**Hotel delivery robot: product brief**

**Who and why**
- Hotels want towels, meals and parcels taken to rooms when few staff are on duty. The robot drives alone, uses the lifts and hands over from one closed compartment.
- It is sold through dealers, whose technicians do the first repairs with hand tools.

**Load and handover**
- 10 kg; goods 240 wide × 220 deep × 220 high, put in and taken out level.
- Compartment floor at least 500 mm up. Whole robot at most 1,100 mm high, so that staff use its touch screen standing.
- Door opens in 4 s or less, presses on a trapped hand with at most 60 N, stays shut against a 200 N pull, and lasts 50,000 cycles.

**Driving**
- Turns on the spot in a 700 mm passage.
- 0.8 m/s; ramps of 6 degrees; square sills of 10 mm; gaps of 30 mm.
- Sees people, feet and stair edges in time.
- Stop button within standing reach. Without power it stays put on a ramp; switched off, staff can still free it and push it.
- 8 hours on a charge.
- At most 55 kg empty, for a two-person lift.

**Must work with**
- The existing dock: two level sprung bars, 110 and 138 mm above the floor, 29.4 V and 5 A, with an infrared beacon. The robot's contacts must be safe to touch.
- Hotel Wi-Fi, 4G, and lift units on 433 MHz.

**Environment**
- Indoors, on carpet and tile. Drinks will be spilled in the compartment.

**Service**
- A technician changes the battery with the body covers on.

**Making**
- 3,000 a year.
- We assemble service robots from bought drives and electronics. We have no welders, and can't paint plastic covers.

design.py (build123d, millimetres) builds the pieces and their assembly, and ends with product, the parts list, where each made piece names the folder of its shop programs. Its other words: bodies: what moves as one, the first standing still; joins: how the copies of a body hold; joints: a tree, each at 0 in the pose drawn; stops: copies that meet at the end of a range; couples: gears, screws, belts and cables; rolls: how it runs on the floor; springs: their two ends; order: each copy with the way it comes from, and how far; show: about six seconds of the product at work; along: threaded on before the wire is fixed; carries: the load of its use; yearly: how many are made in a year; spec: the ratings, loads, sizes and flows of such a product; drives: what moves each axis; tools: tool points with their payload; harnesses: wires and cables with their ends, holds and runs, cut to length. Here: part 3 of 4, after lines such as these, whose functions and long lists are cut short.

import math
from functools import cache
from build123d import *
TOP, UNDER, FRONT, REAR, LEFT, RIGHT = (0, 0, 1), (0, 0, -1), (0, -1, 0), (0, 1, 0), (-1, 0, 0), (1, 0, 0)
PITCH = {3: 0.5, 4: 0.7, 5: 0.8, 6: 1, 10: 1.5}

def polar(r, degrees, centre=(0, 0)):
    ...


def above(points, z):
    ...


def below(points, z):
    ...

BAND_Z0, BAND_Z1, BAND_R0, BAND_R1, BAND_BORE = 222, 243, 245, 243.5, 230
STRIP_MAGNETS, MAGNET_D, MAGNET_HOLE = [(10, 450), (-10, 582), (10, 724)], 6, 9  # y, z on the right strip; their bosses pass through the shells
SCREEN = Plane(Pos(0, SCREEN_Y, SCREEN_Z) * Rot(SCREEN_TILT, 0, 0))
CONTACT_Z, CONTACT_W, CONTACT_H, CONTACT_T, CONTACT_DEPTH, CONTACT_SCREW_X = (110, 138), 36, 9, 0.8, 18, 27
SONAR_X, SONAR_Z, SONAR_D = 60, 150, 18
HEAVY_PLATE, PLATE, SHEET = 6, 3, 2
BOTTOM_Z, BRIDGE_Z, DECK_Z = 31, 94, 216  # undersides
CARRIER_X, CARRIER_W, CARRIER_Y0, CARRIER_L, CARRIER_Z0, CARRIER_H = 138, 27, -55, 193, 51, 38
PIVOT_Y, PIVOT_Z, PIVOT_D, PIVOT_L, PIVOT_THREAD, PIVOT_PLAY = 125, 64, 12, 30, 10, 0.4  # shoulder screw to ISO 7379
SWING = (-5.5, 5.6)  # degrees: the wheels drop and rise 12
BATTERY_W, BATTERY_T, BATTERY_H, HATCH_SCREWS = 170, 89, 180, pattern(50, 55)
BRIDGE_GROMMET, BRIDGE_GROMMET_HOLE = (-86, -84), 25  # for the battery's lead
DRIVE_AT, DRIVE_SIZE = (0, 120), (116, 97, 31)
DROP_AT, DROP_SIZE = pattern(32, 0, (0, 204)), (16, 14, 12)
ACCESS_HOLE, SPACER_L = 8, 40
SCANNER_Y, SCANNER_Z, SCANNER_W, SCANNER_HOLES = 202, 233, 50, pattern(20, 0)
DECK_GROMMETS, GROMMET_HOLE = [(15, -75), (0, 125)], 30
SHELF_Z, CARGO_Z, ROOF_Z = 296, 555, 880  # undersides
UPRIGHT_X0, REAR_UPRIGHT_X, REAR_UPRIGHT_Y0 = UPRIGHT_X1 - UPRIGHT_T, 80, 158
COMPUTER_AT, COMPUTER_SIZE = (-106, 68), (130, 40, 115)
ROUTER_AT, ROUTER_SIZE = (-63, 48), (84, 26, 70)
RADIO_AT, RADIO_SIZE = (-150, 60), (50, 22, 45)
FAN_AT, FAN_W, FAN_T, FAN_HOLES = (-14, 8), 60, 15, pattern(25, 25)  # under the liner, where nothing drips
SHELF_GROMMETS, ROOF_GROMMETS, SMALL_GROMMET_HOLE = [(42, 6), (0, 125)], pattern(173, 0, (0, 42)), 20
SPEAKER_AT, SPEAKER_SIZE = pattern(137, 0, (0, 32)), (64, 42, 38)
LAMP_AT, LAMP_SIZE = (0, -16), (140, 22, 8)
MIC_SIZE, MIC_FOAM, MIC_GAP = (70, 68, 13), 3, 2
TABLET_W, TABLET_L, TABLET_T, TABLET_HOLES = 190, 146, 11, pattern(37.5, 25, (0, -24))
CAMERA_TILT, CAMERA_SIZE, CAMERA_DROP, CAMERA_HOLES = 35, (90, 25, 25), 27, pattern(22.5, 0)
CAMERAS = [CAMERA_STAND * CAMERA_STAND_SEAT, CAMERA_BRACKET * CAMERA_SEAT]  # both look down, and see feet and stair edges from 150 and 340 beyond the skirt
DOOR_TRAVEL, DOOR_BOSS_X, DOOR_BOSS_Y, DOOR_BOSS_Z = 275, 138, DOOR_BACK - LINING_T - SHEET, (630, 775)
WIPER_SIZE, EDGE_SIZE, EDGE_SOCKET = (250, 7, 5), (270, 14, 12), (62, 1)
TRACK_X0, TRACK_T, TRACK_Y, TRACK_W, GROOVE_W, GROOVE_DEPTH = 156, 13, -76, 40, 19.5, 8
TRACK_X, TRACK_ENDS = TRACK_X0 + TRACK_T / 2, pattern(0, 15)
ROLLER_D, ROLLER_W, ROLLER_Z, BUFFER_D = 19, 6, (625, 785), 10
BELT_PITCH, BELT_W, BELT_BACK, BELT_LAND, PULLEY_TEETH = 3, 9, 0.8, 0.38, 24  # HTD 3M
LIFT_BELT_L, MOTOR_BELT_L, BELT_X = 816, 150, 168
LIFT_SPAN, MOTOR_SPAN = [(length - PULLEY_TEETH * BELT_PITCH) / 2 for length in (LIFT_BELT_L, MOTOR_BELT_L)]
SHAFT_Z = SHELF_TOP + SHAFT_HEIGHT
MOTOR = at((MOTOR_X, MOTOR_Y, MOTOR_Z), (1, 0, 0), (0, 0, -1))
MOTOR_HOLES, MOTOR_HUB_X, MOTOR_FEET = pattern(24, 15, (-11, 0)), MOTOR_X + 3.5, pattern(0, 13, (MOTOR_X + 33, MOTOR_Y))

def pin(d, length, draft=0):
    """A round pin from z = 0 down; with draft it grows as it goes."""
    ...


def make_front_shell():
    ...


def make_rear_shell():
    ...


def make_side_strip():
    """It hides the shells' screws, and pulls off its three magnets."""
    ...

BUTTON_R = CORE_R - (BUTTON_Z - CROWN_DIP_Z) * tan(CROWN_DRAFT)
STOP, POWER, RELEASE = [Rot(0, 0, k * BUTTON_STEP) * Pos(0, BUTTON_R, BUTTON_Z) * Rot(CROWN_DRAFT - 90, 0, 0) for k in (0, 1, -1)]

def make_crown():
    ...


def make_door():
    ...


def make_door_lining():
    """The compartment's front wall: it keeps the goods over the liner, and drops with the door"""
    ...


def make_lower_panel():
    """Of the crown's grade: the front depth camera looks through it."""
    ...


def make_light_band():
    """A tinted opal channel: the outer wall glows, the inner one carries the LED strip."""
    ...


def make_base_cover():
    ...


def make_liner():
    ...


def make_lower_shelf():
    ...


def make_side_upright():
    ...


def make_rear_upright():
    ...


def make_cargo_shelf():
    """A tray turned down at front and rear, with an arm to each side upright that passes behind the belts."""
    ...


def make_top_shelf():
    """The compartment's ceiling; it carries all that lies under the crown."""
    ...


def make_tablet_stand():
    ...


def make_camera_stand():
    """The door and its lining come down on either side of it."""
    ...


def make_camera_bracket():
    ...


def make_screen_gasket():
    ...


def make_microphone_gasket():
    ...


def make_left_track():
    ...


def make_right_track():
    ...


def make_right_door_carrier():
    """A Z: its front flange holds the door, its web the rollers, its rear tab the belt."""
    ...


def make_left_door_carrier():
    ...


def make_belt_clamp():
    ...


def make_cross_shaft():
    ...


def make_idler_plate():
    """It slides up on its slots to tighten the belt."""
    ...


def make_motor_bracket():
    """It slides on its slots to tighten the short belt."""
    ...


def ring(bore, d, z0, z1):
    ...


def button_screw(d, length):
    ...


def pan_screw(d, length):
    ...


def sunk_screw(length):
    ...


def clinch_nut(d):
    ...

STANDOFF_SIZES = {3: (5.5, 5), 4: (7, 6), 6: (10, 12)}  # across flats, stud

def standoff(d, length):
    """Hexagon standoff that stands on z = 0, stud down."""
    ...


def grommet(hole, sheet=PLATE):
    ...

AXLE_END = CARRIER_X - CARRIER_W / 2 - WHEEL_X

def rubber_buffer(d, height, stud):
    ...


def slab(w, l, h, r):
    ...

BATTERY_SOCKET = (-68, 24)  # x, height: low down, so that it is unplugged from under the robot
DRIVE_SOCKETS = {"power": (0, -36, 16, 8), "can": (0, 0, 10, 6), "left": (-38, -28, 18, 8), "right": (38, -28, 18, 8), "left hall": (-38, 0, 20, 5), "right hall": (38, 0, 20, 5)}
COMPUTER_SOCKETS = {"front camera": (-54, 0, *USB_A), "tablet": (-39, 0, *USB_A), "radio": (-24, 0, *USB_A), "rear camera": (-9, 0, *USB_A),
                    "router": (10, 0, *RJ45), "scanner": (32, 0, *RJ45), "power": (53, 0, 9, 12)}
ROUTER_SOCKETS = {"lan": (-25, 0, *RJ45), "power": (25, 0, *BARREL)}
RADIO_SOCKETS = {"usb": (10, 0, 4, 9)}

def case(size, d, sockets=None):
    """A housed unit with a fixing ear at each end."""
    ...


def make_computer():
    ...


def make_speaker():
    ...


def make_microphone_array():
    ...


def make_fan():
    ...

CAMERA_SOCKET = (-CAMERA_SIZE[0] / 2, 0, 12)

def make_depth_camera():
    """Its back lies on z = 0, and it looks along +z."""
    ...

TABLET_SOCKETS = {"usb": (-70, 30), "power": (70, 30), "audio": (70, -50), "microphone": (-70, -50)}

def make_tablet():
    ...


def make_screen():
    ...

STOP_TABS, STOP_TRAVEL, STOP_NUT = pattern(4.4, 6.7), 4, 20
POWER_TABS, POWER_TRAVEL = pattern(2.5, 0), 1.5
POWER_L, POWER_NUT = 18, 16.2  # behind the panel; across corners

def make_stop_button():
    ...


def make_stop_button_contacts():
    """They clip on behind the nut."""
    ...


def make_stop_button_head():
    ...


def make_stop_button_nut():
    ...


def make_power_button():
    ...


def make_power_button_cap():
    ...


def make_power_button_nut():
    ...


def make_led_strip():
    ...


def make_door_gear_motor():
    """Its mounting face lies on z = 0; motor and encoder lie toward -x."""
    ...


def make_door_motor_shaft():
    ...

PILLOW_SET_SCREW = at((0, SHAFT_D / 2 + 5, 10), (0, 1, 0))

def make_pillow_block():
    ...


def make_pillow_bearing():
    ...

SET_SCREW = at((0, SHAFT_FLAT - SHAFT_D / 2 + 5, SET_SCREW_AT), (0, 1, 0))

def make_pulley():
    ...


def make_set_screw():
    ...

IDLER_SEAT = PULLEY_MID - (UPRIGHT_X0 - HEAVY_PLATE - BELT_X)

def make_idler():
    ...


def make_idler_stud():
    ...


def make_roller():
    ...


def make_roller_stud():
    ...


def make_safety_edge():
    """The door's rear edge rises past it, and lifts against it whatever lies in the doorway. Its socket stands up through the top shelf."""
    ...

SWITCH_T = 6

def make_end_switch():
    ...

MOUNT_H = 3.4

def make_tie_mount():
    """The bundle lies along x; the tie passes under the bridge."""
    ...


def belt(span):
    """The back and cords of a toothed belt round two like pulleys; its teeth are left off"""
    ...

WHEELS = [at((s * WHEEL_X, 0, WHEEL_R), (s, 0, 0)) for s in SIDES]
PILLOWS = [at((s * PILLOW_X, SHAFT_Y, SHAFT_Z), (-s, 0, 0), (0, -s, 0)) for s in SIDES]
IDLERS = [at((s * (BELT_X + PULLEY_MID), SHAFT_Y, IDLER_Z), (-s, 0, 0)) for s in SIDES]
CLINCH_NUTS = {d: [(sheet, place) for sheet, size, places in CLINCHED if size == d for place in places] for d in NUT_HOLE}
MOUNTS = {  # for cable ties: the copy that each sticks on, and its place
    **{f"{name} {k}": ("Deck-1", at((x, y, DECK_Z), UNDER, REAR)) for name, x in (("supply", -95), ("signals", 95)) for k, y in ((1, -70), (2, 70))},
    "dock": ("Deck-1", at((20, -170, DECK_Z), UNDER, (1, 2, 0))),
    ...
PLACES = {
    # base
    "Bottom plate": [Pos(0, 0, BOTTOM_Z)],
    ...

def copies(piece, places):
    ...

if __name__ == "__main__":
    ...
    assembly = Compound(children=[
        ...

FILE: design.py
        *copies(pin(SONAR_D, 22), PLACES["Ultrasonic sensor"]),  # Ultrasonic sensor
        *copies(make_light_band(), PLACES["Light band"]),  # Light band
        *copies(make_led_strip(), PLACES["LED strip"]),  # LED strip
        *copies(button_screw(4, 12), PLACES["Skirt screw"]),  # Skirt screw
        *copies(make_base_cover(), PLACES["Base cover"]),  # Base cover
        *copies(button_screw(4, 16), PLACES["Cover screw"]),  # Cover screw
        *copies(make_lower_shelf(), PLACES["Lower shelf"]),  # Lower shelf
        *copies(make_side_upright(), PLACES["Side upright"]),  # Side upright
        *copies(make_rear_upright(), PLACES["Rear upright"]),  # Rear upright
        *copies(button_screw(5, 12), PLACES["Upright screw"]),  # Upright screw
        *copies(make_left_track(), PLACES["Left track"]),  # Left track
        *copies(make_right_track(), PLACES["Right track"]),  # Right track
        *copies(button_screw(4, 10), PLACES["Track screw"]),  # Track screw
        *copies(make_computer(), PLACES["Computer"]),  # Computer
        *copies(case(ROUTER_SIZE, 4, ROUTER_SOCKETS), PLACES["Router"]),  # Router
        *copies(case(RADIO_SIZE, 4, RADIO_SOCKETS), PLACES["Lift radio"]),  # Lift radio
        *copies(button_screw(4, 8), PLACES["Case screw"]),  # Case screw
        *copies(make_fan(), PLACES["Fan"]),  # Fan
        *copies(pan_screw(3, 20), PLACES["Fan screw"]),  # Fan screw
        *copies(make_camera_stand(), PLACES["Camera stand"]),  # Camera stand
        *copies(make_camera_bracket(), PLACES["Camera bracket"]),  # Camera bracket
        *copies(make_depth_camera(), PLACES["Depth camera"]),  # Depth camera
        *copies(pan_screw(3, 8), PLACES["Long camera screw"]),  # Long camera screw
        *copies(pan_screw(3, 6), PLACES["Camera screw"]),  # Camera screw
        *copies(button_screw(4, 8), PLACES["Bracket screw"]),  # Bracket screw
        *copies(make_cargo_shelf(), PLACES["Cargo shelf"]),  # Cargo shelf
        *copies(button_screw(4, 10), PLACES["Flange screw"]),  # Flange screw
        *copies(make_liner(), PLACES["Liner"]),  # Liner
        *copies(sunk_screw(8), PLACES["Liner screw"]),  # Liner screw
        *copies(slab(*WIPER_SIZE, 1), PLACES["Door wiper"]),  # Door wiper
        *copies(make_cross_shaft(), PLACES["Cross shaft"]),  # Cross shaft
        *copies(make_pillow_block(), PLACES["Pillow block"]),  # Pillow block
        *copies(make_pillow_bearing(), PLACES["Pillow bearing"]),  # Pillow bearing
        *copies(button_screw(4, 12), PLACES["Pillow screw"]),  # Pillow screw
        *copies(make_pulley(), PLACES["Pulley"]),  # Pulley
        *copies(make_set_screw(), PLACES["Set screw"]),  # Set screw
        *copies(make_motor_bracket(), PLACES["Motor bracket"]),  # Motor bracket

        *copies(make_door_gear_motor(), PLACES["Door gear motor"]),  # Door gear motor
        *copies(make_door_motor_shaft(), PLACES["Door motor shaft"]),  # Door motor shaft
        *copies(button_screw(4, 6), PLACES["Gearbox screw"]),  # Gearbox screw
        *copies(button_screw(4, 8), PLACES["Motor screw"]),  # Motor screw
        *copies(belt(MOTOR_SPAN), PLACES["Motor belt"]),  # Motor belt
        *copies(make_idler_plate(), PLACES["Idler plate"]),  # Idler plate
        *copies(make_idler_stud(), PLACES["Idler stud"]),  # Idler stud
        *copies(make_idler(), PLACES["Idler"]),  # Idler
        *copies(button_screw(5, 12), PLACES["Idler screw"]),  # Idler screw
        *copies(belt(LIFT_SPAN), PLACES["Lift belt"]),  # Lift belt
        *copies(make_door(), PLACES["Door"]),  # Door
        *copies(ring(4, 5, -6, 0), PLACES["Insert"]),  # Insert
        *copies(make_left_door_carrier(), PLACES["Left door carrier"]),  # Left door carrier
        *copies(make_right_door_carrier(), PLACES["Right door carrier"]),  # Right door carrier
        *copies(make_door_lining(), PLACES["Door lining"]),  # Door lining
        *copies(button_screw(4, 10), PLACES["Door screw"]),  # Door screw
        *copies(make_roller_stud(), PLACES["Roller stud"]),  # Roller stud
        *copies(make_roller(), PLACES["Roller"]),  # Roller
        *copies(make_belt_clamp(), PLACES["Belt clamp"]),  # Belt clamp
        *copies(pan_screw(3, 8), PLACES["Clamp screw"]),  # Clamp screw
        *copies(rubber_buffer(BUFFER_D, 7, 5), PLACES["Door buffer"]),  # Door buffer
        *copies(make_end_switch(), PLACES["End switch"]),  # End switch
        *copies(sunk_screw(12), PLACES["Switch screw"]),  # Switch screw
        *copies(make_top_shelf(), PLACES["Top shelf"]),  # Top shelf
        *copies(grommet(SMALL_GROMMET_HOLE), PLACES["Small grommet"]),  # Small grommet
        *copies(make_safety_edge(), PLACES["Safety edge"]),  # Safety edge
        *copies(case(LAMP_SIZE, 3), PLACES["Cargo lamp"]),  # Cargo lamp
        *copies(make_microphone_array(), PLACES["Microphone array"]),  # Microphone array
        *copies(make_microphone_gasket(), PLACES["Microphone gasket"]),  # Microphone gasket
        *copies(make_speaker(), PLACES["Speaker"]),  # Speaker
        *copies(pan_screw(3, 5), PLACES["Head screw"]),  # Head screw
        *copies(make_tablet_stand(), PLACES["Tablet stand"]),  # Tablet stand
        *copies(make_tablet(), PLACES["Tablet"]),  # Tablet
        *copies(make_screen(), PLACES["Screen"]),  # Screen
        *copies(make_screen_gasket(), PLACES["Screen gasket"]),  # Screen gasket
        *copies(button_screw(4, 8), PLACES["Stand screw"]),  # Stand screw
        *copies(make_stop_button(), PLACES["Stop button"]),  # Stop button
        *copies(make_stop_button_head(), PLACES["Stop button head"]),  # Stop button head
        *copies(make_stop_button_nut(), PLACES["Stop button nut"]),  # Stop button nut
        *copies(make_stop_button_contacts(), PLACES["Stop button contacts"]),  # Stop button contacts
        *copies(make_power_button(), PLACES["Power button"]),  # Power button
        *copies(make_power_button_cap(), PLACES["Power button cap"]),  # Power button cap
        *copies(make_power_button_nut(), PLACES["Power button nut"]),  # Power button nut
        *copies(make_power_button(), PLACES["Release button"]),  # Release button
        *copies(make_power_button_cap(), PLACES["Release button cap"]),  # Release button cap
        *copies(make_power_button_nut(), PLACES["Release button nut"]),  # Release button nut
        *copies(make_tie_mount(), PLACES["Tie mount"]),  # Tie mount
        *copies(make_crown(), PLACES["Crown"]),  # Crown
        *copies(standoff(4, SPACER_L), PLACES["Spacer"]),  # Spacer
        *copies(button_screw(4, 8), PLACES["Crown screw"]),  # Crown screw
        *copies(make_lower_panel(), PLACES["Lower panel"]),  # Lower panel
        *copies(pan_screw(3, 8), PLACES["Panel screw"]),  # Panel screw
        *copies(make_front_shell(), PLACES["Front shell"]),  # Front shell
        *copies(make_rear_shell(), PLACES["Rear shell"]),  # Rear shell
        *copies(sunk_screw(20), PLACES["Shell screw"]),  # Shell screw
        *copies(make_side_strip(), PLACES["Side strip"]),  # Side strip
        *copies(pin(MAGNET_D, -3), PLACES["Magnet"]),  # Magnet
        *copies(sunk_screw(8), PLACES["Keeper screw"]),  # Keeper screw
        *copies(clinch_nut(3), PLACES["Clinch nut M3"]),  # Clinch nut M3
        *copies(clinch_nut(4), PLACES["Clinch nut M4"]),  # Clinch nut M4
        *copies(clinch_nut(5), PLACES["Clinch nut M5"]),  # Clinch nut M5
    ])


# ================================================================ pieces
def made(folder, material, finish):
    return {"folder": folder, "material": material, "finish": finish}


def locked(size):
    """The robot shakes on every sill, so its screws have a nylon patch; liquid lock would crack the covers."""
    return {"bought": f"{size} with locking patch"}


def unit(name, material, finish, grams, thread_list=None):
    return {"bought": name, "material": material, "finish": finish, "grams": grams} | ({"threads": thread_list} if thread_list else {})


def spot(place, x=0, y=0, z=0):
    return [round(v, 2) for v in (place * Pos(x, y, z)).position]


def female(d, places, depth, pitch=None):
    return [{"male": False, "d": d, "pitch": pitch or PITCH[d], "from": spot(place), "to": spot(place, z=-depth)} for place in places]


def male(d, z0, z1, pitch=None):
    return [{"male": True, "d": d, "pitch": pitch or PITCH[d], "from": [0, 0, z0], "to": [0, 0, z1]}]


def bought_standoff(d, length):
    af, stud = STANDOFF_SIZES[d]
    return unit(f"hexagon standoff M{d} x {length}, male and female", "steel", "zinc steel", round(0.0066 * af * af * length), male(d, 0, -stud) + female(d, [Pos(0, 0, length)], stud + 1))


def bought_grommet(hole, sheet=PLATE):
    return unit(f"rubber grommet {hole} x {hole - 5} for {sheet} mm sheet", "rubber", "black rubber", hole / 10) | {"flexible": True}


def bought_belt(length):
    return unit(f"timing belt HTD 3M, 3 mm pitch, 9 wide, endless, {length} long", "rubber", "black rubber", round(length / 50)) | {"flexible": True}


STEEL, PROFILE, WHITE, BLACK = "mild steel S235", "aluminium 6063-T6", "#f6f6fa plastic", "#0c0c12 plastic"
HUB_MOTOR = "6.5 inch brushless hub servo motor 24 V 150 W, 5 N m, 12 N m peak, direct drive, with Hall sensors, 1024 line encoder and spring-applied brake 4 N m"
CASTOR = "swivel castor, top plate 60 x 60, 75 x 22 polyurethane, 50 kg"
SCANNER = "laser scanner 270 degrees, 10 m, 12 V 3 W, Ethernet"
DOOR_MOTOR = "worm gear motor 24 V 100 rpm, 0.65 N m, 58 x 40, shaft 8 mm, with encoder"
PILLOW = "pillow block ball bearing KP08, bore 8"
IDLER = "toothed idler pulley HTD 3M, 24 teeth, with ball bearings on an M6 stud"
ROLLER = "acetal track roller 19 x 6 with ball bearing on an M4 stud"
STOP_SWITCH = "emergency stop button 16 mm, 30 mm head, twist release, 2 NC"
POWER_SWITCH = "panel push button 12 mm, latching, flush, 2 A"
RELEASE_SWITCH = "panel push button 12 mm, momentary, flush, 2 A"
TABLET = "8 inch touch tablet 12 V 6 W, with audio amplifier"

PIECES = {
    # base
    "Bottom plate": made("bottom_plate", STEEL, "black paint"),
    "Bridge standoff": bought_standoff(6, 60),
    "Bottom screw": locked("ISO7380 M6x12"),
    "Front bridge": made("front_bridge", STEEL, "black paint"),
    "Rear bridge": made("rear_bridge", STEEL, "black paint"),
    "Castor plate": unit(CASTOR, "zinc steel", "zinc steel", 105),
    "Castor fork": unit(CASTOR, "zinc steel", "zinc steel", 130),
    "Castor wheel": unit(CASTOR, "TPU", "grey rubber", 85),
    "Castor screw": locked("ISO7380 M5x8"),
    "Pillar": made("pillar", "free-cutting steel 11SMnPb30", "zinc steel"),
    "Wheel carrier": made("wheel_carrier", "aluminium 6061-T6", "aluminium"),
    "Bush": unit("flanged composite bush 12 x 14 x 12, flange 20", "mild steel strip with sintered bronze and PTFE lining", "tin-plated steel", 5),
    "Pivot block": made("pivot_block", "steel C45", "zinc steel"),
    "Pivot screw": unit("shoulder screw 12 x 30, M10, ISO 7379, 12.9, with locking patch", "steel", "blackened steel", 50, male(PIVOT_THREAD, -3, -16)),
    "Block screw": locked("ISO7380 M6x16"),
    "Twist beam": made("twist_beam", "spring steel", "zinc steel"),
    "Beam screw": locked("ISO4762 M5x12"),
    "Hub motor stator": unit(HUB_MOTOR, "steel", "steel", 1900),
    "Hub motor rotor": unit(HUB_MOTOR, "aluminium", "aluminium", 1050),
    "Tyre": unit(HUB_MOTOR, "rubber", "black rubber", 450),
    "Axle cap": made("axle_cap", STEEL, "zinc steel"),
    "Cap screw": locked("ISO4762 M5x20"),
    "Guide post": made("guide_post", "free-cutting steel 11SMnPb30", "zinc steel"),
    "Suspension buffer": unit("rubber buffer 15 x 8 with steel stud M4", "rubber", "black rubber", 4, male(4, 0, -6)),
    "Suspension spring": made("suspension_spring", "spring steel", "blackened steel"),
    "Board standoff": bought_standoff(3, 10),
    "Power board": made("power_board", "FR4", "green"),
    "Control board": made("control_board", "FR4", "green"),
    "Board screw": locked("ISO7045 M3x6"),
    "Servo drive": unit("two-channel hub motor servo drive 24 V, 2 x 15 A, CAN with 120 ohm termination", "aluminium", "black paint", 400),
    "Drive screw": locked("ISO7380 M4x6"),
    "Drop sensor": unit("infrared drop sensor 5 V", "ABS", "black plastic", 6),
    "Drop sensor screw": locked("ISO7045 M3x6"),
    "Battery": unit("lithium-ion battery 25.2 V 20 Ah, 7S8P, with protection board and thermistor", "ABS", "blue plastic", 3900),
    "Battery pad": unit("self-adhesive EPDM foam pad 150 x 70 x 7", "foam", "black foam", 10),
    "Battery hatch": made("battery_hatch", STEEL, "black paint"),
    "Hatch screw": locked("ISO7380 M5x10"),
    "Deck": made("deck", STEEL, "black paint"),
    "Deck screw": locked("ISO7380 M6x12"),
    "Riser": made("riser", STEEL, "black paint"),
    "Riser screw": locked("ISO7380 M5x10"),
    "Grommet": bought_grommet(GROMMET_HOLE),
    "Bridge grommet": bought_grommet(BRIDGE_GROMMET_HOLE, HEAVY_PLATE),
    "Scanner seat": made("scanner_seat", STEEL, "zinc steel"),
    "Laser scanner": unit(SCANNER, "aluminium", "black paint", 100, female(3, below(SCANNER_HOLES, 0), 6)),
    "Scanner head": unit(SCANNER, "PC", "#14306e plastic", 30),
    "Scanner screw": locked("ISO7045 M3x6"),
    "Seat screw": locked("ISO7380 M4x8"),
    "Front skirt": made("front_skirt", "ABS", WHITE),
    "Rear skirt": made("rear_skirt", "ABS", WHITE),
    "Kick strip": unit("self-adhesive EPDM edge profile 5 x 10, 690 long", "rubber EPDM", "black rubber", 38),
    "Charge contact": made("charge_contact", "brass C260", "nickel"),
    "Contact screw": {"bought": "TAPPING 3.5x9.5"},
    "Dock sensor": unit("infrared dock beacon receiver 5 V, 8 mm", "PC", "black plastic", 2),
    "Ultrasonic sensor": unit("ultrasonic range sensor 5 V, 18 mm", "ABS", "light grey plastic", 12),
    "Light band": made("light_band", "PC", "#5ff5e6 plastic"),
    "LED strip": unit("addressable RGB LED strip 12 V 4 W, 690 long, self-adhesive", "silicone", "white", 20),
    "Skirt screw": locked("ISO7380 M4x12"),
    "Base cover": made("base_cover", "ABS", WHITE),
    "Cover screw": locked("ISO7380 M4x16"),
    # upper frame
    "Lower shelf": made("lower_shelf", STEEL, "black paint"),
    "Side upright": made("side_upright", PROFILE, "aluminium"),
    "Rear upright": made("rear_upright", PROFILE, "aluminium"),
    "Upright screw": locked("ISO7380 M5x12"),
    "Left track": made("left_track", PROFILE, "aluminium"),
    "Right track": made("right_track", PROFILE, "aluminium"),
    "Track screw": locked("ISO7380 M4x10"),
    "Computer": unit("fanless navigation computer 12 V 15 W, inertial unit, CAN with 120 ohm termination", "aluminium", "dark grey paint", 750),
    "Router": unit("4G and Wi-Fi router 12 V 3 W, aerials built in", "ABS", "light grey plastic", 150),
    "Lift radio": unit("433 MHz lift radio modem, USB, aerial built in", "ABS", "black plastic", 45),
    "Case screw": locked("ISO7380 M4x8"),
    "Fan": unit("fan 60 x 15, 12 V 1 W", "PBT", "black plastic", 45),
    "Fan screw": locked("ISO7045 M3x20"),
    "Camera stand": made("camera_stand", STEEL, "zinc steel"),
    "Camera bracket": made("camera_bracket", STEEL, "zinc steel"),
    "Depth camera": unit("stereo depth camera 90 x 25 x 25, USB 3", "aluminium", "aluminium", 72, female(3, below(CAMERA_HOLES, 0), 6)),
    "Long camera screw": locked("ISO7045 M3x8"),
    "Camera screw": locked("ISO7045 M3x6"),
    "Bracket screw": locked("ISO7380 M4x8"),
    "Cargo shelf": made("cargo_shelf", STEEL, "zinc steel"),
    "Flange screw": locked("ISO7380 M4x10"),
    "Liner": made("liner", "ABS", "light grey plastic"),
    "Liner screw": locked("ISO10642 M3x8"),
    "Door wiper": unit("self-adhesive pile strip 7 x 5, 250 long", "felt", "grey felt", 2),
    # door and its drive
    "Cross shaft": made("cross_shaft", "stainless steel 303", "stainless steel"),
    "Pillow block": unit(PILLOW, "zinc alloy", "zinc alloy", 30),
    "Pillow bearing": unit(PILLOW, "steel", "steel", 8, female(4, [PILLOW_SET_SCREW], 5)),
    "Pillow screw": locked("ISO7380 M4x12"),
    "Pulley": unit("timing pulley HTD 3M, 24 teeth, 9 mm belt, bore 8", "aluminium 6061", "aluminium", 14, female(4, [SET_SCREW], 4)),
    "Set screw": locked("ISO4026 M4x5"),
    "Motor bracket": made("motor_bracket", STEEL, "zinc steel"),
    "Door gear motor": unit(DOOR_MOTOR, "zinc alloy", "zinc alloy", 400, female(4, above(MOTOR_HOLES, 0), 6)),
    "Door motor shaft": unit(DOOR_MOTOR, "steel", "steel", 19),
    "Gearbox screw": locked("ISO7380 M4x6"),
    "Motor screw": locked("ISO7380 M4x8"),
    "Motor belt": bought_belt(MOTOR_BELT_L),
    "Idler plate": made("idler_plate", STEEL, "zinc steel"),
    "Idler stud": unit(IDLER, "steel", "steel", 15, male(6, IDLER_SEAT, IDLER_SEAT - 6)),
    "Idler": unit(IDLER, "aluminium", "aluminium", 16),
    "Idler screw": locked("ISO7380 M5x12"),
    "Lift belt": bought_belt(LIFT_BELT_L),
    "Door": made("door", "PC", BLACK),
    "Insert": {"bought": "INSERT M4x6"},
    "Left door carrier": made("left_door_carrier", STEEL, "zinc steel"),
    "Right door carrier": made("right_door_carrier", STEEL, "zinc steel"),
    "Door lining": made("door_lining", "aluminium 5052-H32", "light grey paint"),
    "Door screw": locked("ISO7380 M4x10"),
    "Roller stud": unit(ROLLER, "steel", "zinc steel", 4, male(4, 0, -5)),
    "Roller": unit(ROLLER, "acetal (POM)", "white plastic", 4),
    "Belt clamp": made("belt_clamp", "PA6-GF30", "black plastic"),
    "Clamp screw": locked("ISO7045 M3x8"),
    "Door buffer": unit("rubber buffer 10 x 7 with steel stud M4", "rubber", "black rubber", 2, male(4, 0, -5)),
    "End switch": unit("flat inductive end switch 12 V, NPN, 5 mm range", "PBT", "yellow plastic", 8),
    "Switch screw": locked("ISO10642 M3x12"),
    # head
    "Top shelf": made("top_shelf", "aluminium 5052-H32", "light grey paint"),
    "Small grommet": bought_grommet(SMALL_GROMMET_HOLE),
    "Safety edge": unit("self-adhesive rubber safety edge 14 x 12, 270 long, opening contact, trips at 15 N", "rubber EPDM", "black rubber", 35),
    "Cargo lamp": unit("LED lamp module 12 V 2 W", "PC", "white plastic", 25),
    "Microphone array": unit("seven-microphone array, USB", "ABS", "black plastic", 35),
    "Microphone gasket": made("microphone_gasket", "foam", "black foam"),
    "Speaker": unit("boxed speaker 8 ohm 3 W", "ABS", "black plastic", 70),
    "Head screw": locked("ISO7045 M3x5"),
    "Tablet stand": made("tablet_stand", STEEL, "zinc steel"),
    "Tablet": unit(TABLET, "aluminium", "black paint", 330, female(4, below(TABLET_HOLES, 0), 7)),
    "Screen": unit(TABLET, "glass", "#2a3a66 plastic", 90),
    "Screen gasket": made("screen_gasket", "foam", "black foam"),
    "Stand screw": locked("ISO7380 M4x8"),
    "Stop button": unit(STOP_SWITCH, "PA6", "black plastic", 5, male(16, -0.5, -9.5, 1)),
    "Stop button head": unit(STOP_SWITCH, "PA6", "red plastic", 6),
    "Stop button nut": unit(STOP_SWITCH, "PA6", "grey plastic", 1.5, female(16, [Pos(0, 0, -2)], 4, 1)),
    "Stop button contacts": unit(STOP_SWITCH, "PA6", "grey plastic", 5),
    "Power button": unit(POWER_SWITCH, "stainless steel 304", "stainless steel", 5, male(12, 0, -12, 0.75)),
    "Power button cap": unit(POWER_SWITCH, "stainless steel 304", "stainless steel", 0.8),
    "Power button nut": unit(POWER_SWITCH, "brass", "nickel", 1.1, female(12, [Pos(0, 0, -2)], 3, 0.75)),
    "Release button": unit(RELEASE_SWITCH, "stainless steel 304", "stainless steel", 5, male(12, 0, -12, 0.75)),
    "Release button cap": unit(RELEASE_SWITCH, "stainless steel 304", "stainless steel", 0.8),
    "Release button nut": unit(RELEASE_SWITCH, "brass", "nickel", 1.1, female(12, [Pos(0, 0, -2)], 3, 0.75)),
    "Tie mount": unit("self-adhesive cable tie mount 12.5 x 12.5", "PA6", "white plastic", 0.4),
    # covers
    "Crown": made("crown", "PC", BLACK),
    "Spacer": bought_standoff(4, SPACER_L),
    "Crown screw": locked("ISO7380 M4x8"),
    "Lower panel": made("lower_panel", "PC", BLACK),
    "Panel screw": locked("ISO7045 M3x8"),
    "Front shell": made("front_shell", "ABS", WHITE),
    "Rear shell": made("rear_shell", "ABS", WHITE),
    "Shell screw": locked("ISO10642 M3x20"),
    "Side strip": made("side_strip", "ABS", "#33333a plastic"),
    "Magnet": {"bought": "MAGNET 6x3"},
    "Keeper screw": locked("ISO10642 M3x8"),
    # pressed into the sheets
    "Clinch nut M3": {"bought": "CLINCH M3"},
    "Clinch nut M4": {"bought": "CLINCH M4"},
    "Clinch nut M5": {"bought": "CLINCH M5"},
}


# ================================================================ order of assembly
def named(piece, *numbers):
    """The given copies of a piece, or all of them."""
    return [f"{piece}-{k}" for k in numbers or range(1, len(PLACES[piece]) + 1)]


def put(names, way=None, travel=40):
    return {"put": names} | ({"from": list(way), "travel": travel} if way else {})


def group(name, steps, way, travel):
    """Built on the bench, then fitted as one."""
    return [{"group": name, "steps": steps}, put(["@" + name], way, travel)]


HANDS = ((1, "left", -1), (2, "right", 1))  # copy, name, side


def mounts_on(copy, way):
    return put([f"Tie mount-{k}" for k, (host, place) in enumerate(MOUNTS.values(), 1) if host == copy and Plane(place).z_dir == Vector(way)], way)


NUTS = {f"Clinch nut M{d}-{k}": pair for d, pairs in CLINCH_NUTS.items() for k, pair in enumerate(pairs, 1)}


def with_nuts(sheet):
    """A sheet, and its clinch nuts from each side."""
    ways = {}
    for name, (host, place) in NUTS.items():
        if host == sheet:
            ways.setdefault(tuple(round(v) for v in Plane(place).z_dir), []).append(name)
    return [put([sheet]), *[put(names, way, 10) for way, names in ways.items()]]


def bridge_steps(name, castors):
    return group(name.lower(), [
        put([f"{name}-1"]),
        *[put([f"Castor {part}-{k}" for part in ("plate", "fork", "wheel")], UNDER) for k in castors],
        put(named("Castor screw", *range(4 * castors[0] - 3, 4 * castors[1] + 1)), UNDER, 100)], TOP, 80)


def wheel_unit_steps(k, name, s):
    return group(f"{name} wheel unit", [
        put([f"Wheel carrier-{k}"]), put([f"Bush-{2 * k - 1}"], LEFT), put([f"Bush-{2 * k}"], RIGHT),
        put([f"Hub motor stator-{k}", f"Hub motor rotor-{k}", f"Tyre-{k}"], TOP, 100),
        put([f"Axle cap-{k}"], TOP, 100), put(named("Cap screw", *range(4 * k - 3, 4 * k + 1)), TOP, 100),
        put([f"Pivot block-{k}"], (s, 0, 0), 80), put([f"Pivot screw-{k}"], (-s, 0, 0), 60)], TOP, 60)


def camera_steps(k, screws):
    look = Plane(CAMERAS[k - 1]).z_dir
    return [put([f"Depth camera-{k}"], look), put(named(screws), -look)]


def button_steps(name, moving, place):
    out = Plane(place).z_dir
    return [put([f"{name} button-1", f"{name} button {moving}-1"], out), put([f"{name} button nut-1"], -out)]


BASE_STEPS = [
    *with_nuts("Bottom plate-1"), put(named("Bridge standoff") + named("Suspension buffer", 3, 4), TOP), put(named("Bottom screw", 1, 2, 3, 4), UNDER),
    *group("drive axle", [put(["Twist beam-1"]), *[step for hand in HANDS for step in wheel_unit_steps(*hand)], put(named("Beam screw"), UNDER, 60)], TOP, 120),
    *bridge_steps("Front bridge", (1, 2)), *bridge_steps("Rear bridge", (3, 4)), put(["Bridge grommet-1"], TOP), put(named("Pillar"), TOP), put(named("Bottom screw", 5, 6), UNDER),
    put(named("Block screw"), TOP, 130),  # the blocks have found their places on the pivots by then, so nothing binds
    put(named("Board standoff")[:5], TOP, 150), put(["Power board-1"], TOP, 150), put(named("Board screw")[:5], TOP, 150),
    put(["Servo drive-1", *named("Drop sensor")], TOP, 150), put(named("Drive screw") + named("Drop sensor screw"), TOP, 150), put(named("Suspension spring"), TOP, 140),
    *group("deck", [*with_nuts("Deck-1"), *[step for k in (1, 2, 3) for step in group(f"riser {k}", with_nuts(f"Riser-{k}"), TOP, 40)], put(named("Riser screw", *range(1, 7)), UNDER),
                    put(named("Grommet", 1, 2), UNDER), put(["Battery pad-1"], UNDER), mounts_on("Deck-1", UNDER), mounts_on("Deck-1", TOP),
                    put(named("Guide post"), UNDER), put(named("Deck screw", 7, 8), TOP, 100), put(named("Suspension buffer", 1, 2), UNDER)], TOP, 150),
    put(named("Deck screw")[:6], TOP, 100),
    *group("scanner", [put(["Scanner seat-1"]), put(["Laser scanner-1", "Scanner head-1"], TOP), put(named("Scanner screw"), UNDER)], TOP, 100),
    put(named("Seat screw"), TOP, 100),
    put(["Battery-1"], UNDER, 220), put(["Battery hatch-1"], UNDER), put(named("Hatch screw"), UNDER),
    *group("front skirt", [put(["Front skirt-1"]), put(named("Charge contact"), REAR), put(named("Contact screw"), REAR),
                           put(["Dock sensor-1"], REAR), put(["Kick strip-1"], UNDER)], FRONT, 260),
    *group("rear skirt", [put(["Rear skirt-1"]), put(named("Ultrasonic sensor"), FRONT), put(["Kick strip-2"], UNDER)], REAR, 260),
    *[step for k in (1, 2) for step in group(f"light band {k}", [put([f"Light band-{k}"]), put([f"LED strip-{k}"], TOP)], TOP, 100)],
    put(named("Skirt screw"), TOP, 100), put(["Base cover-1"], TOP, 100), put(named("Cover screw"), TOP, 60),
]

FRAME_STEPS = [
    *group("frame", [*with_nuts("Lower shelf-1"), put(named("Grommet", 3, 4), TOP), put(named("Side upright") + named("Rear upright"), TOP),
                     put(named("Upright screw", *range(1, 9)), UNDER), put(["Left track-1", "Right track-1"], TOP), put(named("Track screw", 1, 2, 3, 4), UNDER),
                     put(["Door buffer-1"], RIGHT), put(["Door buffer-3"], LEFT), put(named("End switch"), REAR), put(named("Switch screw"), REAR),
                     put(named("Keeper screw", 1, 2, 3), LEFT), put(named("Keeper screw", 4, 5, 6), RIGHT), mounts_on("Lower shelf-1", TOP), mounts_on("Side upright-2", LEFT)], TOP, 60),
    put(named("Riser screw", *range(7, 13)), TOP),
    *group("cross shaft", [put(["Cross shaft-1"]), put(["Pulley-3"], RIGHT, 150),
                           *[put([f"Pillow block-{k}", f"Pillow bearing-{k}"], (s, 0, 0), 70) for k, _, s in HANDS],
                           *[put([f"Pulley-{k}"], (s, 0, 0)) for k, _, s in HANDS], put(named("Set screw", 1, 2, 3, 5, 6), TOP)], TOP, 600),
    {"group": "door motor", "steps": [put(["Motor bracket-1"]), put(["Door gear motor-1", "Door motor shaft-1"], LEFT), put(named("Gearbox screw"), RIGHT),
                                      put(["Pulley-4"], RIGHT), put(["Set screw-4"], TOP, 15)]},
    {"put": ["@door motor"], "path": [[0, -15, 0], [0, 0, 80]]},  # the bracket's foot slides under the cross shaft's pulley
    {"put": ["Motor belt-1"], "in_place": "wound"},  # it is endless, and is looped over the shaft's end while the pillow blocks are loose
    {"put": named("Lift belt"), "in_place": "wound"},  # they are endless too, and pass between their pulleys' flanges and the shelf only while the shaft lifts
    put(named("Pillow screw") + named("Motor screw"), TOP),
    put(["Computer-1", "Router-1", "Lift radio-1", "Fan-1"], TOP, 60), put(named("Case screw") + named("Fan screw"), TOP, 130), mounts_on("Computer-1", FRONT),
    put(named("Board standoff")[5:], TOP), put(["Control board-1"], TOP), put(named("Board screw")[5:], TOP),
    *group("front camera", [put(["Camera stand-1"]), *camera_steps(1, "Long camera screw"), mounts_on("Camera stand-1", FRONT)], TOP, 60), put(named("Bracket screw", 1, 2), TOP),
    *group("cargo shelf", with_nuts("Cargo shelf-1"), TOP, 360),
    put(named("Flange screw", 1, 2), RIGHT), put(named("Flange screw", 3, 4), LEFT), put(named("Flange screw", 5, 6, 7, 8), FRONT),
    *group("door", [put(["Door-1"]), put(named("Insert", 1, 2, 3, 4), REAR),
                    *[step for name in ("Left", "Right") for step in group(f"{name.lower()} door carrier", with_nuts(f"{name} door carrier-1"), REAR, 40)],
                    put(["Door lining-1"], REAR, 80), put(named("Door screw"), REAR),
                    *[put([f"Roller stud-{k}", f"Roller-{k}"], LEFT if k < 3 else RIGHT) for k in (1, 2, 3, 4)]], TOP, 320),
    put(["Door buffer-2"], RIGHT), put(["Door buffer-4"], LEFT),
    *[step for k, name, s in HANDS for step in [
        *group(f"{name} idler", [put([f"Idler plate-{k}"]), put([f"Idler stud-{k}", f"Idler-{k}"], (-s, 0, 0))], TOP, 230),
        put(named("Idler screw", 2 * k - 1, 2 * k), (-s, 0, 0)),  # the lift belt is hung on the idler while its plate is loose
        {"put": [f"Belt clamp-{k}"], "path": [[0, 8, 0], [-50 * s, 0, 0]]}]],
    put(named("Clamp screw"), REAR),
    *group("liner", [put(["Liner-1"]), put(["Door wiper-1"], FRONT)], TOP, 340), put(named("Liner screw"), TOP),  # their heads are bedded in silicone, so that a spill stays in the liner
]

HEAD_STEPS = [
    *group("head", [
        put(["Top shelf-1"]), put(named("Small grommet"), TOP), put(["Safety edge-1"], UNDER), mounts_on("Top shelf-1", TOP),
        *group("rear camera", with_nuts("Camera bracket-1") + camera_steps(2, "Camera screw"), UNDER, 40), put(named("Bracket screw", 3, 4), TOP),
        put(["Cargo lamp-1", "Microphone array-1", *named("Speaker")], TOP), put(named("Head screw"), TOP, 60), put(["Microphone gasket-1"], TOP),
        *group("tablet", [*with_nuts("Tablet stand-1"), put(["Tablet-1", "Screen-1"], SCREEN.z_dir), put(named("Stand screw", 1, 2, 3, 4), -SCREEN.z_dir, 20),
                          put(["Screen gasket-1"], SCREEN.z_dir)], TOP, 80),
        put(named("Stand screw", 5, 6, 7, 8), UNDER)], TOP, 80),
    put(named("Upright screw", *range(9, 17)) + named("Track screw", 5, 6, 7, 8), TOP, 20),
]

DOOR_COPIES = ["Door-1", "Door lining-1", "Left door carrier-1", "Right door carrier-1", *named("Insert", 1, 2, 3, 4), *named("Door screw"), *named("Roller stud"), *named("Belt clamp"), *named("Clamp screw"),
               *[name for name, (sheet, _) in NUTS.items() if "door carrier" in sheet]]

COVER_STEPS = [
    *group("crown", [put(["Crown-1"]), put(named("Insert", 5, 6, 7, 8), UNDER), put(named("Spacer"), UNDER), *button_steps("Stop", "head", STOP), put(["Stop button contacts-1"], -Plane(STOP).z_dir),
                     *button_steps("Power", "cap", POWER), *button_steps("Release", "cap", RELEASE)], TOP, 260),
    put(named("Crown screw"), UNDER, 100),
    put(["Lower panel-1"], FRONT, 120), put(named("Panel screw"), FRONT),
    put(["Rear shell-1"], REAR, 260), put(["Front shell-1"], FRONT, 260),
    put(named("Shell screw", 1, 2, 3, 7, 8, 9), LEFT), put(named("Shell screw", 4, 5, 6, 10, 11, 12), RIGHT),
    *[step for k, name, s in HANDS for step in group(f"{name} strip", [put([f"Side strip-{k}"]), put(named("Magnet", *range(3 * k - 2, 3 * k + 1)), (-s, 0, 0))], (s, 0, 0), 40)],
]

# ================================================================ what moves
DOOR_TURN = 360 / (PULLEY_TEETH * BELT_PITCH)  # degrees of the shaft for each mm of the door
ARM_PIECES = ("Wheel carrier", "Beam screw", "Bush", "Hub motor stator", "Axle cap", "Cap screw")

BODIES = {
    "chassis": ["Bottom plate-1"],
    **{f"{name} arm": [copy for piece in ARM_PIECES for copy, place in zip(named(piece), PLACES[piece]) if place.position.X * s > 0] for _, name, s in HANDS},
    **{f"{name} wheel": [f"Hub motor rotor-{k}", f"Tyre-{k}"] for k, name, _ in HANDS},
    **{f"castor {part} {k}": [f"Castor {part}-{k}"] for k in (1, 2, 3, 4) for part in ("fork", "wheel")},
    "door": DOOR_COPIES,
    **{f"roller {k}": [f"Roller-{k}"] for k in (1, 2, 3, 4)},
    "door shaft": ["Cross shaft-1", *named("Pulley", 1, 2, 3), *named("Pillow bearing"), *named("Set screw", 1, 2, 3, 5, 6)],
    "door motor": ["Door motor shaft-1", "Pulley-4", "Set screw-4"],
    **{f"{name} idler": [f"Idler-{k}"] for k, name, _ in HANDS},
    "stop button": ["Stop button head-1"],
    "power button": ["Power button cap-1"],
    "release button": ["Release button cap-1"],
}


def hinge(name, on, place, axis=RIGHT):
    return {"name": name, "type": "hinge", "on": on, "moves": name, "at": spot(place), "axis": list(axis)}


JOINTS = [
    *[{"name": f"{name} suspension", "type": "hinge", "on": "chassis", "moves": f"{name} arm", "at": [s * CARRIER_X, PIVOT_Y, PIVOT_Z], "axis": list(LEFT), "range": list(SWING)}
      for _, name, s in HANDS],  # a wheel drops only where the floor falls away
    *[hinge(f"{name} wheel", f"{name} arm", WHEELS[k - 1]) for k, name, _ in HANDS],
    *[hinge(f"castor fork {k}", "chassis", place, TOP) for k, place in enumerate(PLACES["Castor fork"], 1)],
    *[hinge(f"castor wheel {k}", f"castor fork {k}", place) for k, place in enumerate(PLACES["Castor wheel"], 1)],
    {"name": "door", "type": "slide", "on": "chassis", "moves": "door", "at": [TRACK_X, TRACK_Y, SHAFT_Z], "axis": [0, 0, -1], "range": [0, DOOR_TRAVEL]},
    *[hinge(f"roller {k}", "door", place) for k, place in enumerate(PLACES["Roller"], 1)],
    hinge("door shaft", "chassis", PILLOWS[0]),
    hinge("door motor", "chassis", MOTOR),
    *[hinge(f"{name} idler", "chassis", IDLERS[k - 1]) for k, name, _ in HANDS],
    *[{"name": name, "type": "slide", "on": "chassis", "moves": name, "at": spot(place), "axis": [round(-v, 4) for v in Plane(place).z_dir], "range": [0, travel]}
      for name, place, travel in (("stop button", STOP, STOP_TRAVEL), ("power button", POWER, POWER_TRAVEL), ("release button", RELEASE, POWER_TRAVEL))],
]

# ================================================================ wiring
TRUNK_PINS = ("+24V", "+24V_DOOR", "STOP", "ON", "RELEASE", "GND", "GND", "CANH", "CANL", "GND")
HEAD_PINS = ("+12V_B", "+12V_LIGHT", "STOP_FEED", "STOP_SENSE", "ON", "EDGE", "GND", "LAMP", "STOP", "GND", "RELEASE", "GND")
HEAD_ENDS = ("tablet.1", "lamp.1", "buttons.1", "buttons.2", "buttons.3", "edge.1", "tablet.2", "lamp.2", "buttons.4", "buttons.5", "buttons.6", "edge.2")
BUTTON_WIRES = (("STOP_FEED", "plug.1", "stop.1"), ("STOP_SENSE", "plug.2", "stop.3"), ("ON", "plug.3", "power.1"), ("STOP", "plug.4", "stop.2"), ("RELEASE", "plug.6", "release.1"),
                ("GND", "plug.5", "power.2"), ("GND", "power.2", "stop.4"), ("GND", "stop.4", "release.2"))
BRAKE_PINS = ("+24V_BRAKES", "GND")
SENSOR_PINS = ("+5V_OUT", "GND", "TRIG1", "ECHO1", "+5V_OUT", "GND", "TRIG2", "ECHO2", "+5V_OUT", "GND", "DROP1", "+5V_OUT", "GND", "DROP2")
BAND_PINS = ("+12V_LIGHT", "BAND1", "GND", "+12V_LIGHT", "BAND2", "GND")
SWITCH_PINS = ("+12V_AUX", "OPEN", "GND", "+12V_AUX", "SHUT", "GND")
DOOR_PINS = ("DOOR_M1", "DOOR_M2", "GND", "+3V3", "ENC_A", "ENC_B")
COMPUTER_PINS = ("+12V_A", "CANH", "GND", "CANL")
CAN_PINS, DOCK_PINS, AUX_PINS = ("CANH", "CANL", "GND"), ("+5V_OUT", "GND", "BEACON"), ("+12V_AUX", "GND")

# Supply rails
#   VBAT        battery, 21 to 29.4 V, 16 A; charged at 5 A from the contacts, through two diodes side by side and a 7.5 A fuse
#   +24V_DRIVE  15 A fuse and the stop relay -> servo drive (Drive supply) -> both hub motors with their sensors (Left and Right motor)
#   +24V_DOOR   3 A fuse behind the stop relay -> bridge on the control board (Trunk) -> door motor and its encoder (Door motor)
#   +24V_BRAKES 1.1 A from ahead of the main switch -> both brakes, 0.25 A each (Left and Right motor); on while the stop relay is closed and the controller asks, or the release button is held
#   +24V        5 A fuse and the main switch, which the power button works (Buttons, Head) -> converters
#   +12V_A      3.5 A: computer, which feeds the cameras and the lift radio by USB; through 1.1 A, as +12V_AUX: router, scanner, fan, end switches
#   +12V_B      3.5 A: tablet, which drives speakers and microphones; through 1.5 A, as +12V_LIGHT: light band and cargo lamp
#   +5V         on the power board; through 0.5 A, as +5V_OUT: ultrasonic, drop and dock sensors (Base signals, Dock sensor)
# The stop button's second contact tells the controller to slow the wheels with 4 N m each, and to back a rising door down by 50 (Buttons, Head). Its first carries the relay's coil,
# which capacitors hold in for about a second more. The relay then cuts both drives and lays a resistor from the servo drive's supply to ground, and the brakes fall in:
# The door's bridge is limited to 0.58 A, which leaves under 50 N at the rising edge; the door reverses if the safety edge opens (Head) or the encoder stalls.
# CAN runs in one line from the drive through both boards to the computer; the drive and the computer each end it with 120 ohm, to ISO 11898-2.
BOARDS = {"power": "Power board-1", "control": "Control board-1"}


def socket(board, number):
    return {"board": BOARDS[board], "ref": f"J{number}"}


def end(copy, by, point, out=TOP, row=RIGHT, **more):
    """An end on a copy; point, out and row are in the piece's own coordinates."""
    piece, k = copy.rsplit("-", 1)
    place = PLACES[piece][int(k) - 1]
    turn = Location((0, 0, 0), place.orientation)
    return {"on": copy, "by": by, "at": spot(place, *point), "out": spot(turn, *out), "row": spot(turn, *row)} | more


def top_end(copy, by, size, mouth, **more):
    return end(copy, by, (*mouth[:2], size[2]), row=RIGHT if mouth[2] >= mouth[3] else REAR, **more)


def drive_end(name, by, **more):
    return top_end("Servo drive-1", by, DRIVE_SIZE, DRIVE_SOCKETS[name], **more)


def computer_end(name, by):
    return top_end("Computer-1", by, COMPUTER_SIZE, COMPUTER_SOCKETS[name])


def tie(copy, point, along=TOP):
    return {"tie": copy, "at": list(point), "along": list(along)}


def mounted(name, across, **more):
    """A tie on one of the mounts, round a bundle that is so thick."""
    place = MOUNTS[name][1]
    return tie(f"Tie mount-{list(MOUNTS).index(name) + 1}", spot(place, z=MOUNT_H + across / 2), [round(v, 3) for v in Plane(place).x_dir]) | more


def colour(net):
    return "black" if net == "GND" else "red" if net[0] in "+V" else {"CANH": "yellow", "CANL": "green"}.get(net, "white")


def wires(nets, a, b, gauge, amps, first=1):
    """From pin first onward of end a, to pins 1, 2 and so on of end b."""
    return [[net, f"{a}.{first + k}", f"{b}.{k + 1}", f"{gauge} {colour(net)}", amps if net[0] in "+VG" or net[:6] in ("PHASE_", "DOOR_M") else 0.02] for k, net in enumerate(nets)]


def harness(name, after, ends, holds, runs, wire_list, cover="sleeve"):
    return {"name": name, "after": after, "ends": ends, "holds": holds, "runs": [{"via": run, "cover": cover} for run in runs], "wires": wire_list}


def lead(name, after, a, b, nets, gauge, amps, way, holds=None, cover="twisted"):
    return harness(name, after, {"a": a, "b": b}, holds or {}, [["a", *way, "b"]], wires(nets, "a", "b", gauge, amps), cover)


def data_cable(name, after, kind, a, b, way, holds=None):
    return {"name": name, "after": after, "ends": {"a": a, "b": b}, "holds": holds or {}, "runs": [["a", *way, "b"]], "cables": [{"kind": kind, "d": 3.6, "from": "a", "to": "b", "amps": 0.5}]}


def motor_harness(k, name, s):
    """The leads leave the hollow axle in a bow that takes the suspension's travel, clear of the bridges' edges and the battery."""
    feedback = ("+5V_HALL", "GND", "HALL_U", "HALL_V", "HALL_W", "WHEEL_A", "WHEEL_B")
    return harness(f"{name.capitalize()} motor", "Drive screw-1",
                   {"motor": end(f"Hub motor stator-{k}", "lead", (0, 0, AXLE_END), UNDER), "phases": drive_end(name, "MR30", keyed="by its length"),
                    "hall": drive_end(f"{name} hall", "JST PH 7", keyed="by its length"), "brake": socket("power", 7 + k)},
                   {"t": tie(f"Pillar-{3 + k}", (s * 108, 44.3, 140)), "y": {"at": [s * 70, 86, 178], "along": [-s, 1, 0]}, "t2": tie(f"Pillar-{1 + k}", (s * 99, -54, 140))},
                   [["motor", 100, [s * 97, 18, 94], "t", 80, [s * 94, 50, 168], "y", 55, "phases"], ["y", 75, "hall"], ["motor", 105, [s * 99, -18, 94], "t2", 85, "brake"]],
                   wires(("PHASE_U", "PHASE_V", "PHASE_W"), "motor", "phases", "AWG18 silicone", 7) + wires(feedback, "motor", "hall", "AWG28 PTFE", 0.1, 4)
                   + wires(BRAKE_PINS, "motor", "brake", "AWG26 PTFE", 0.25, 11))


def tabs_end(copy, place, tabs, depth):
    """A button's solder tabs; the wires leave downward."""
    return end(copy, "solder", (0, 0, -depth), REAR, pins={str(k): spot(place, *tab, -depth) for k, tab in enumerate(tabs, 1)})


def crown_plug(out, mate):
    """One half of the plug pair at which the crown parts from the frame."""
    return end("Top shelf-1", "Micro-Fit 2x3", (50, 142, PLATE + 6), out, REAR, mates=mate, after="@crown")

BASE, DECK, SHELF, FRAME, HEAD = "Drive screw-1", "Deck screw-1", "Bracket screw-1", "Flange screw-5", "Track screw-5"  # the steps after which harnesses are laid
RIGHT_TIES = {f"t{z}": tie("Side upright-2", (UPRIGHT_X0 + 4, 23.2, z)) for z in (430, 570, 655, 790)}
LEFT_TIES = {f"t{z}": tie("Side upright-1", (-UPRIGHT_X0 - 4, 22, z)) for z in (570, 655, 790)}

HARNESSES = [
    *[motor_harness(*hand) for hand in HANDS],
    lead("Drive supply", BASE, socket("power", 2), drive_end("power", "XT60"), ("GND", "+24V_DRIVE"), "AWG14 silicone", 12, [110, [-75, -100, 188], "t1", 145, "t2", 140, [-45, 95, 195]],
         {f"t{k}": mounted(f"supply {k}", 7.4, after=DECK) for k in (1, 2)}),
    harness("Base signals", BASE,
            {"can": socket("power", 5), "in": socket("power", 6), "drive": drive_end("can", "JST XH 3"),
             **{f"sonar{k}": end(f"Ultrasonic sensor-{k}", "JST PH 4", (0, 0, 0), keyed="by its side") for k in (1, 2)},
             **{f"drop{k}": end(f"Drop sensor-{k}", "JST PH 3", (0, 0, DROP_SIZE[2]), keyed="by its side") for k in (1, 2)}},
            {f"t{k}": mounted(f"signals {k}", 5.5, after=DECK) for k in (1, 2)} | {"y": {"at": [40, 125, 195], "along": [-1, 1, 0]}, "t3": tie("Pillar-6", (0, 180.5, 170))},
            [["in", 130, [68, -95, 185], "t1", 145, "t2", 90, "y", 85, "t3"], ["can", 120, [80, -100, 180], "t1"], ["y", 80, "drive"],
             *[run for k, _, s in HANDS for run in (["t3", 115, [s * 35, 170, 143], f"sonar{k}"], ["t3", 75, [s * 24, 190, 140], f"drop{k}"])]],
            wires(CAN_PINS, "can", "drive", "AWG26", 0.02) + [wire for name, first, count in (("sonar1", 0, 4), ("sonar2", 4, 4), ("drop1", 8, 3), ("drop2", 11, 3))
                                                              for wire in wires(SENSOR_PINS[first:first + count], "in", name, "AWG26", 0.05, first + 1)]),
    harness("Charge", BASE, {"board": socket("power", 3), **{f"c{k}": end(f"Charge contact-{k}", "spade 6.3", (CONTACT_SCREW_X + 9, 0, CONTACT_DEPTH + 10), row=REAR) for k in (1, 2)}},
            {"y": {"at": [32, -164, 160], "along": [0, 0, 1]}}, [["board", 33, "y", 115, [60, -180, 165], "c1"], ["y", 110, [38, -178, 190], "c2"]],
            [["CHARGE", "board.1", "c2.1", "AWG18 silicone red", 5], ["GND", "board.2", "c1.1", "AWG18 silicone black", 5]], "twisted"),
    lead("Dock sensor", BASE, socket("power", 7), end("Dock sensor-1", "JST ZH 3", (0, 0, 0)), DOCK_PINS, "AWG28", 0.02, [135, "t", 85], {"t": mounted("dock", 1.7, after=DECK)}),
    lead("Battery lead", "Hatch screw-1", socket("power", 1), end("Battery-1", "XT60", (BATTERY_SOCKET[0], -BATTERY_T / 2, BATTERY_SOCKET[1]), FRONT, keyed="male and female"), ("GND", "VBAT"), "AWG14 silicone", 15,
         [215, [-84, -100, 160], [*BRIDGE_GROMMET, BRIDGE_Z], [-78, -82, 62]]),
    lead("Trunk", DECK, socket("power", 4), socket("control", 1) | {"after": FRAME}, TRUNK_PINS, "AWG20", 2, [350, [15, -75, 217], [28, -34, 258], [42, 6, 297], [44, 18, 365]], cover="sleeve"),
    harness("Light band", SHELF,
            {"board": socket("control", 7) | {"after": FRAME}, **{f"strip{k}": end(f"LED strip-{k}", "lead", (*polar(BAND_BORE + 4, angle), 15)) for k, angle in ((1, 174), (2, 6))}},
            {f"t{k}": mounted(f"band {k}", 3) for k in (1, 2)},
            [["board", 305, [70, 135, 365], [6, 125, 297], [14, 123, 245], "t1", 150, "t2", 115, [220, -15, 248], "strip1"], ["t2", 80, [220, 28, 248], "strip2"]],
            wires(BAND_PINS[:3], "board", "strip1", "AWG26", 0.35) + wires(BAND_PINS[3:], "board", "strip2", "AWG26", 0.35, 4), "twisted"),
    lead("Scanner supply", SHELF, socket("control", 5) | {"after": FRAME}, end("Laser scanner-1", "lead", (6, -SCANNER_W / 2, 10), FRONT), AUX_PINS, "AWG26", 0.25, [200, [25, 118, 345], [0, 118, 297], [4, 135, 250]]),
    data_cable("Scanner data", SHELF, "Cat6 slim patch cable", end("Laser scanner-1", "lead", (-6, -SCANNER_W / 2, 10), FRONT), computer_end("scanner", "RJ45") | {"after": FRAME},
               [225, [-6, 135, 255], [-5, 127, 297], "t", 185, [-85, 120, 485]], {"t": tie("Rear upright-1", (-58, 163, 400))}),
    lead("Computer", FRAME, socket("control", 3), computer_end("power", "Micro-Fit 2x2"), COMPUTER_PINS, "AWG22", 1.8, [250, [-60, 112, 450]]),
    lead("Router supply", FRAME, socket("control", 4), top_end("Router-1", "barrel", ROUTER_SIZE, ROUTER_SOCKETS["power"]), AUX_PINS, "AWG24", 0.25, [190, [-20, 76, 415]]),
    lead("Fan", FRAME, socket("control", 6), end("Fan-1", "lead", (15, FAN_W / 2, 5), REAR), AUX_PINS, "AWG26", 0.1, [95, [20, 82, 335], "t", 25], {"t": mounted("fan", 2)}),
    lead("Door motor", FRAME, socket("control", 8), end("Door gear motor-1", "JST PH 6", (-106, 0, -16.5), LEFT, REAR), DOOR_PINS, "AWG24", 0.8, [130, [72, -5, 365], "t", 115, [55, -50, 465]],
         {"t": tie("Door gear motor-1", spot(MOTOR, -66, 18.3, -16.5))}, "sleeve"),
    harness("End switches", FRAME, {"board": socket("control", 9), **{name: end(f"End switch-{k}", "lead", (6, 0, SWITCH_T / 2), RIGHT, REAR) for k, name in ((1, "open"), (2, "shut"))}},
            {"t1": mounted("switches", 3), **{f"t{z}": tie("Side upright-2", (UPRIGHT_X0 + 4, -21.3, z)) for z in (440, 515, 620)}},
            [["board", 125, "t1", 80, [189, -45, 378], "open"], ["t1", 80, [186, -28, 400], "t440", 80, "t515", 110, "t620", 70, [189, -48, 648], "shut"]],
            wires(SWITCH_PINS[:3], "board", "open", "AWG26", 0.02) + wires(SWITCH_PINS[3:], "board", "shut", "AWG26", 0.02, 4), "twisted"),
    data_cable("Router data", FRAME, "Cat6 slim patch cable", computer_end("router", "RJ45"), top_end("Router-1", "RJ45", ROUTER_SIZE, ROUTER_SOCKETS["lan"]), [155, [-82, 48, 470]]),
    data_cable("Lift radio", FRAME, "USB cable", computer_end("radio", "USB-A"), top_end("Lift radio-1", "USB-C", RADIO_SIZE, RADIO_SOCKETS["usb"]), [165, [-132, 58, 468]]),
    data_cable("Front camera", FRAME, "USB cable", computer_end("front camera", "USB-A"), end("Depth camera-1", "USB-C", CAMERA_SOCKET, LEFT, TOP),
               [160, [-106, -28, 470], "t0", 140, [-95, -45, 345], "t1", 34, "t2", 150, [-75, -152, 318], "t3", 145, [-80, -152, 450]], {f"t{k}": mounted(f"camera {k}", 3.6) for k in range(4)}),
    data_cable("Rear camera", "Bracket screw-3", "USB cable", computer_end("rear camera", "USB-A") | {"after": HEAD}, end("Depth camera-2", "USB-C", CAMERA_SOCKET, LEFT, TOP, exit=[round(v, 3) for v in Plane(CAMERAS[1]).y_dir]),
               [225, [-75, 100, 495], [-54, 160, 505], "t570", 145, "t710", 145], {f"t{z}": tie("Rear upright-1", (-58, 164, z)) | {"after": HEAD} for z in (570, 710)}),
    data_cable("Tablet data", HEAD, "USB cable", computer_end("tablet", "USB-A"), end("Tablet-1", "USB-C", (*TABLET_SOCKETS["usb"], 0), UNDER),
               [170, [-150, 30, 490], "t570", 90, "t655", 140, "t790", 295, [*ROOF_GROMMETS[0], ROOF_Z], [-168, 0, 905], [-135, -20, 898], "shelf", 95, [-76, 105, 892]],
               LEFT_TIES | {"shelf": mounted("tablet", 3.6)}),
    harness("Head", HEAD,
            {"board": socket("control", 2), "tablet": end("Tablet-1", "JST XH 2", (*TABLET_SOCKETS["power"], 0), UNDER), "lamp": end("Cargo lamp-1", "JST PH 2", (60, 0, LAMP_SIZE[2])),
             "edge": end("Safety edge-1", "JST ZH 2", (*EDGE_SOCKET, PLATE)), "buttons": crown_plug(RIGHT, "Buttons.plug")},  # all four upper plugs pass the top shelf's grommet
            RIGHT_TIES | {"y1": {"at": [120, -19, 895], "along": [1, 0, 0]}, "shelf": mounted("head", 5), "t": mounted("buttons", 5)},
            [["board", 125, "t430", 145, "t570", 90, "t655", 140, "t790", 210, [*ROOF_GROMMETS[1], ROOF_Z], [168, 2, 905], "y1", 90, "shelf", 80, "t", 50, "buttons"],
             ["y1", 75, [75, -16, 908], "lamp"], ["y1", 110, [80, -55, 895], "edge"], ["shelf", 100, "tablet"]],
            [[net, f"board.{k}", to, f"{'AWG22' if to[0] == 't' else 'AWG26'} {colour(net)}", 0.5 if to[0] == "t" else 0.17 if to[0] == "l" else 0.02]
             for k, (net, to) in enumerate(zip(HEAD_PINS, HEAD_ENDS), 1)], "ties"),
    harness("Buttons", "Release button nut-1",  # soldered in the crown, on the bench
            {"plug": crown_plug(LEFT, "Head.buttons"), "stop": tabs_end("Stop button contacts-1", STOP, sorted(STOP_TABS), 32),
             **{name.lower(): tabs_end(f"{name} button-1", place, POWER_TABS, POWER_L + 3) for name, place in (("Power", POWER), ("Release", RELEASE))}},
            {"t": {"by": "tape", "on": "Crown-1", "at": [*polar(BUTTON_R - 5.5, 118), 905], "along": [*polar(1, 28), 0]}, "y": {"at": [-28, 174, 900], "along": [1, 0, 0]}},
            [["plug", 230, [-60, 138, 892], [-118, 132, 900], "t", 70, "y", 45, "stop"], ["t", 55, "power"], ["y", 100, "release"]],
            [[net, a, b, f"AWG26 {colour(net)}", 0.02] for net, a, b in BUTTON_WIRES], "ties"),
    harness("Speakers", HEAD,
            {"tablet": end("Tablet-1", "JST PH 4", (*TABLET_SOCKETS["audio"], 0), UNDER), **{name: end(f"Speaker-{k}", "lead", (10, s * SPEAKER_SIZE[1] / 2, 22), (0, s, 0)) for k, name, s in HANDS}},
            {"y": {"at": [70, 42, 915], "along": [0, 0, 1]}, "shelf": mounted("speakers", 2)}, [["tablet", 16, "y", 85, "shelf", 125, "left"], ["y", 55, "right"]],
            wires(("LEFT_P", "LEFT_N"), "tablet", "left", "AWG26", 0.4) + wires(("RIGHT_P", "RIGHT_N"), "tablet", "right", "AWG26", 0.4, 3), "twisted"),
    lead("Microphones", HEAD, end("Tablet-1", "JST GH 4", (*TABLET_SOCKETS["microphone"], 0), UNDER), end("Microphone array-1", "lead", (-25, MIC_SIZE[1] / 2, 11), REAR),
         ("+5V_USB", "USB_N", "USB_P", "GND"), "AWG28", 0.2, [110, [-55, 5, 900]]),
]

product = {
    "name": "Hotel delivery robot",
    "yearly": 3000,
    "pieces": PIECES,
    "bodies": BODIES,
    "joints": JOINTS,
    "joins": [
        *[[f"Bush-{n}", f"Wheel carrier-{(n + 1) // 2}", "press"] for n in range(1, 5)],
        *[[f"Insert-{n}", "Door-1" if n < 5 else "Crown-1", "press"] for n in range(1, 9)],  # knurled, and set with heat
        *[[name, sheet, "press"] for name, (sheet, _) in NUTS.items()],  # the sheet flows into the nut's groove
        *[[f"LED strip-{n}", f"Light band-{n}", "glue"] for n in (1, 2)],
        *[[name, "Front skirt-1", "glue"] for name in ("Kick strip-1", "Dock sensor-1")],
        *[[name, "Rear skirt-1", "glue"] for name in ("Kick strip-2", *named("Ultrasonic sensor"))],
        *[[f"Magnet-{n}", f"Side strip-{(n + 2) // 3}", "glue"] for n in range(1, 7)],
        *[[f"Magnet-{n}", f"Keeper screw-{n}", "magnet"] for n in range(1, 7)],
        *[[name, host, "glue"] for name, (host, _) in zip(named("Tie mount"), MOUNTS.values())],
        ["Door wiper-1", "Liner-1", "glue"], ["Safety edge-1", "Top shelf-1", "glue"],
        ["Battery pad-1", "Deck-1", "glue"], ["Screen gasket-1", "Tablet-1", "glue"], ["Microphone gasket-1", "Microphone array-1", "glue"],
    ],
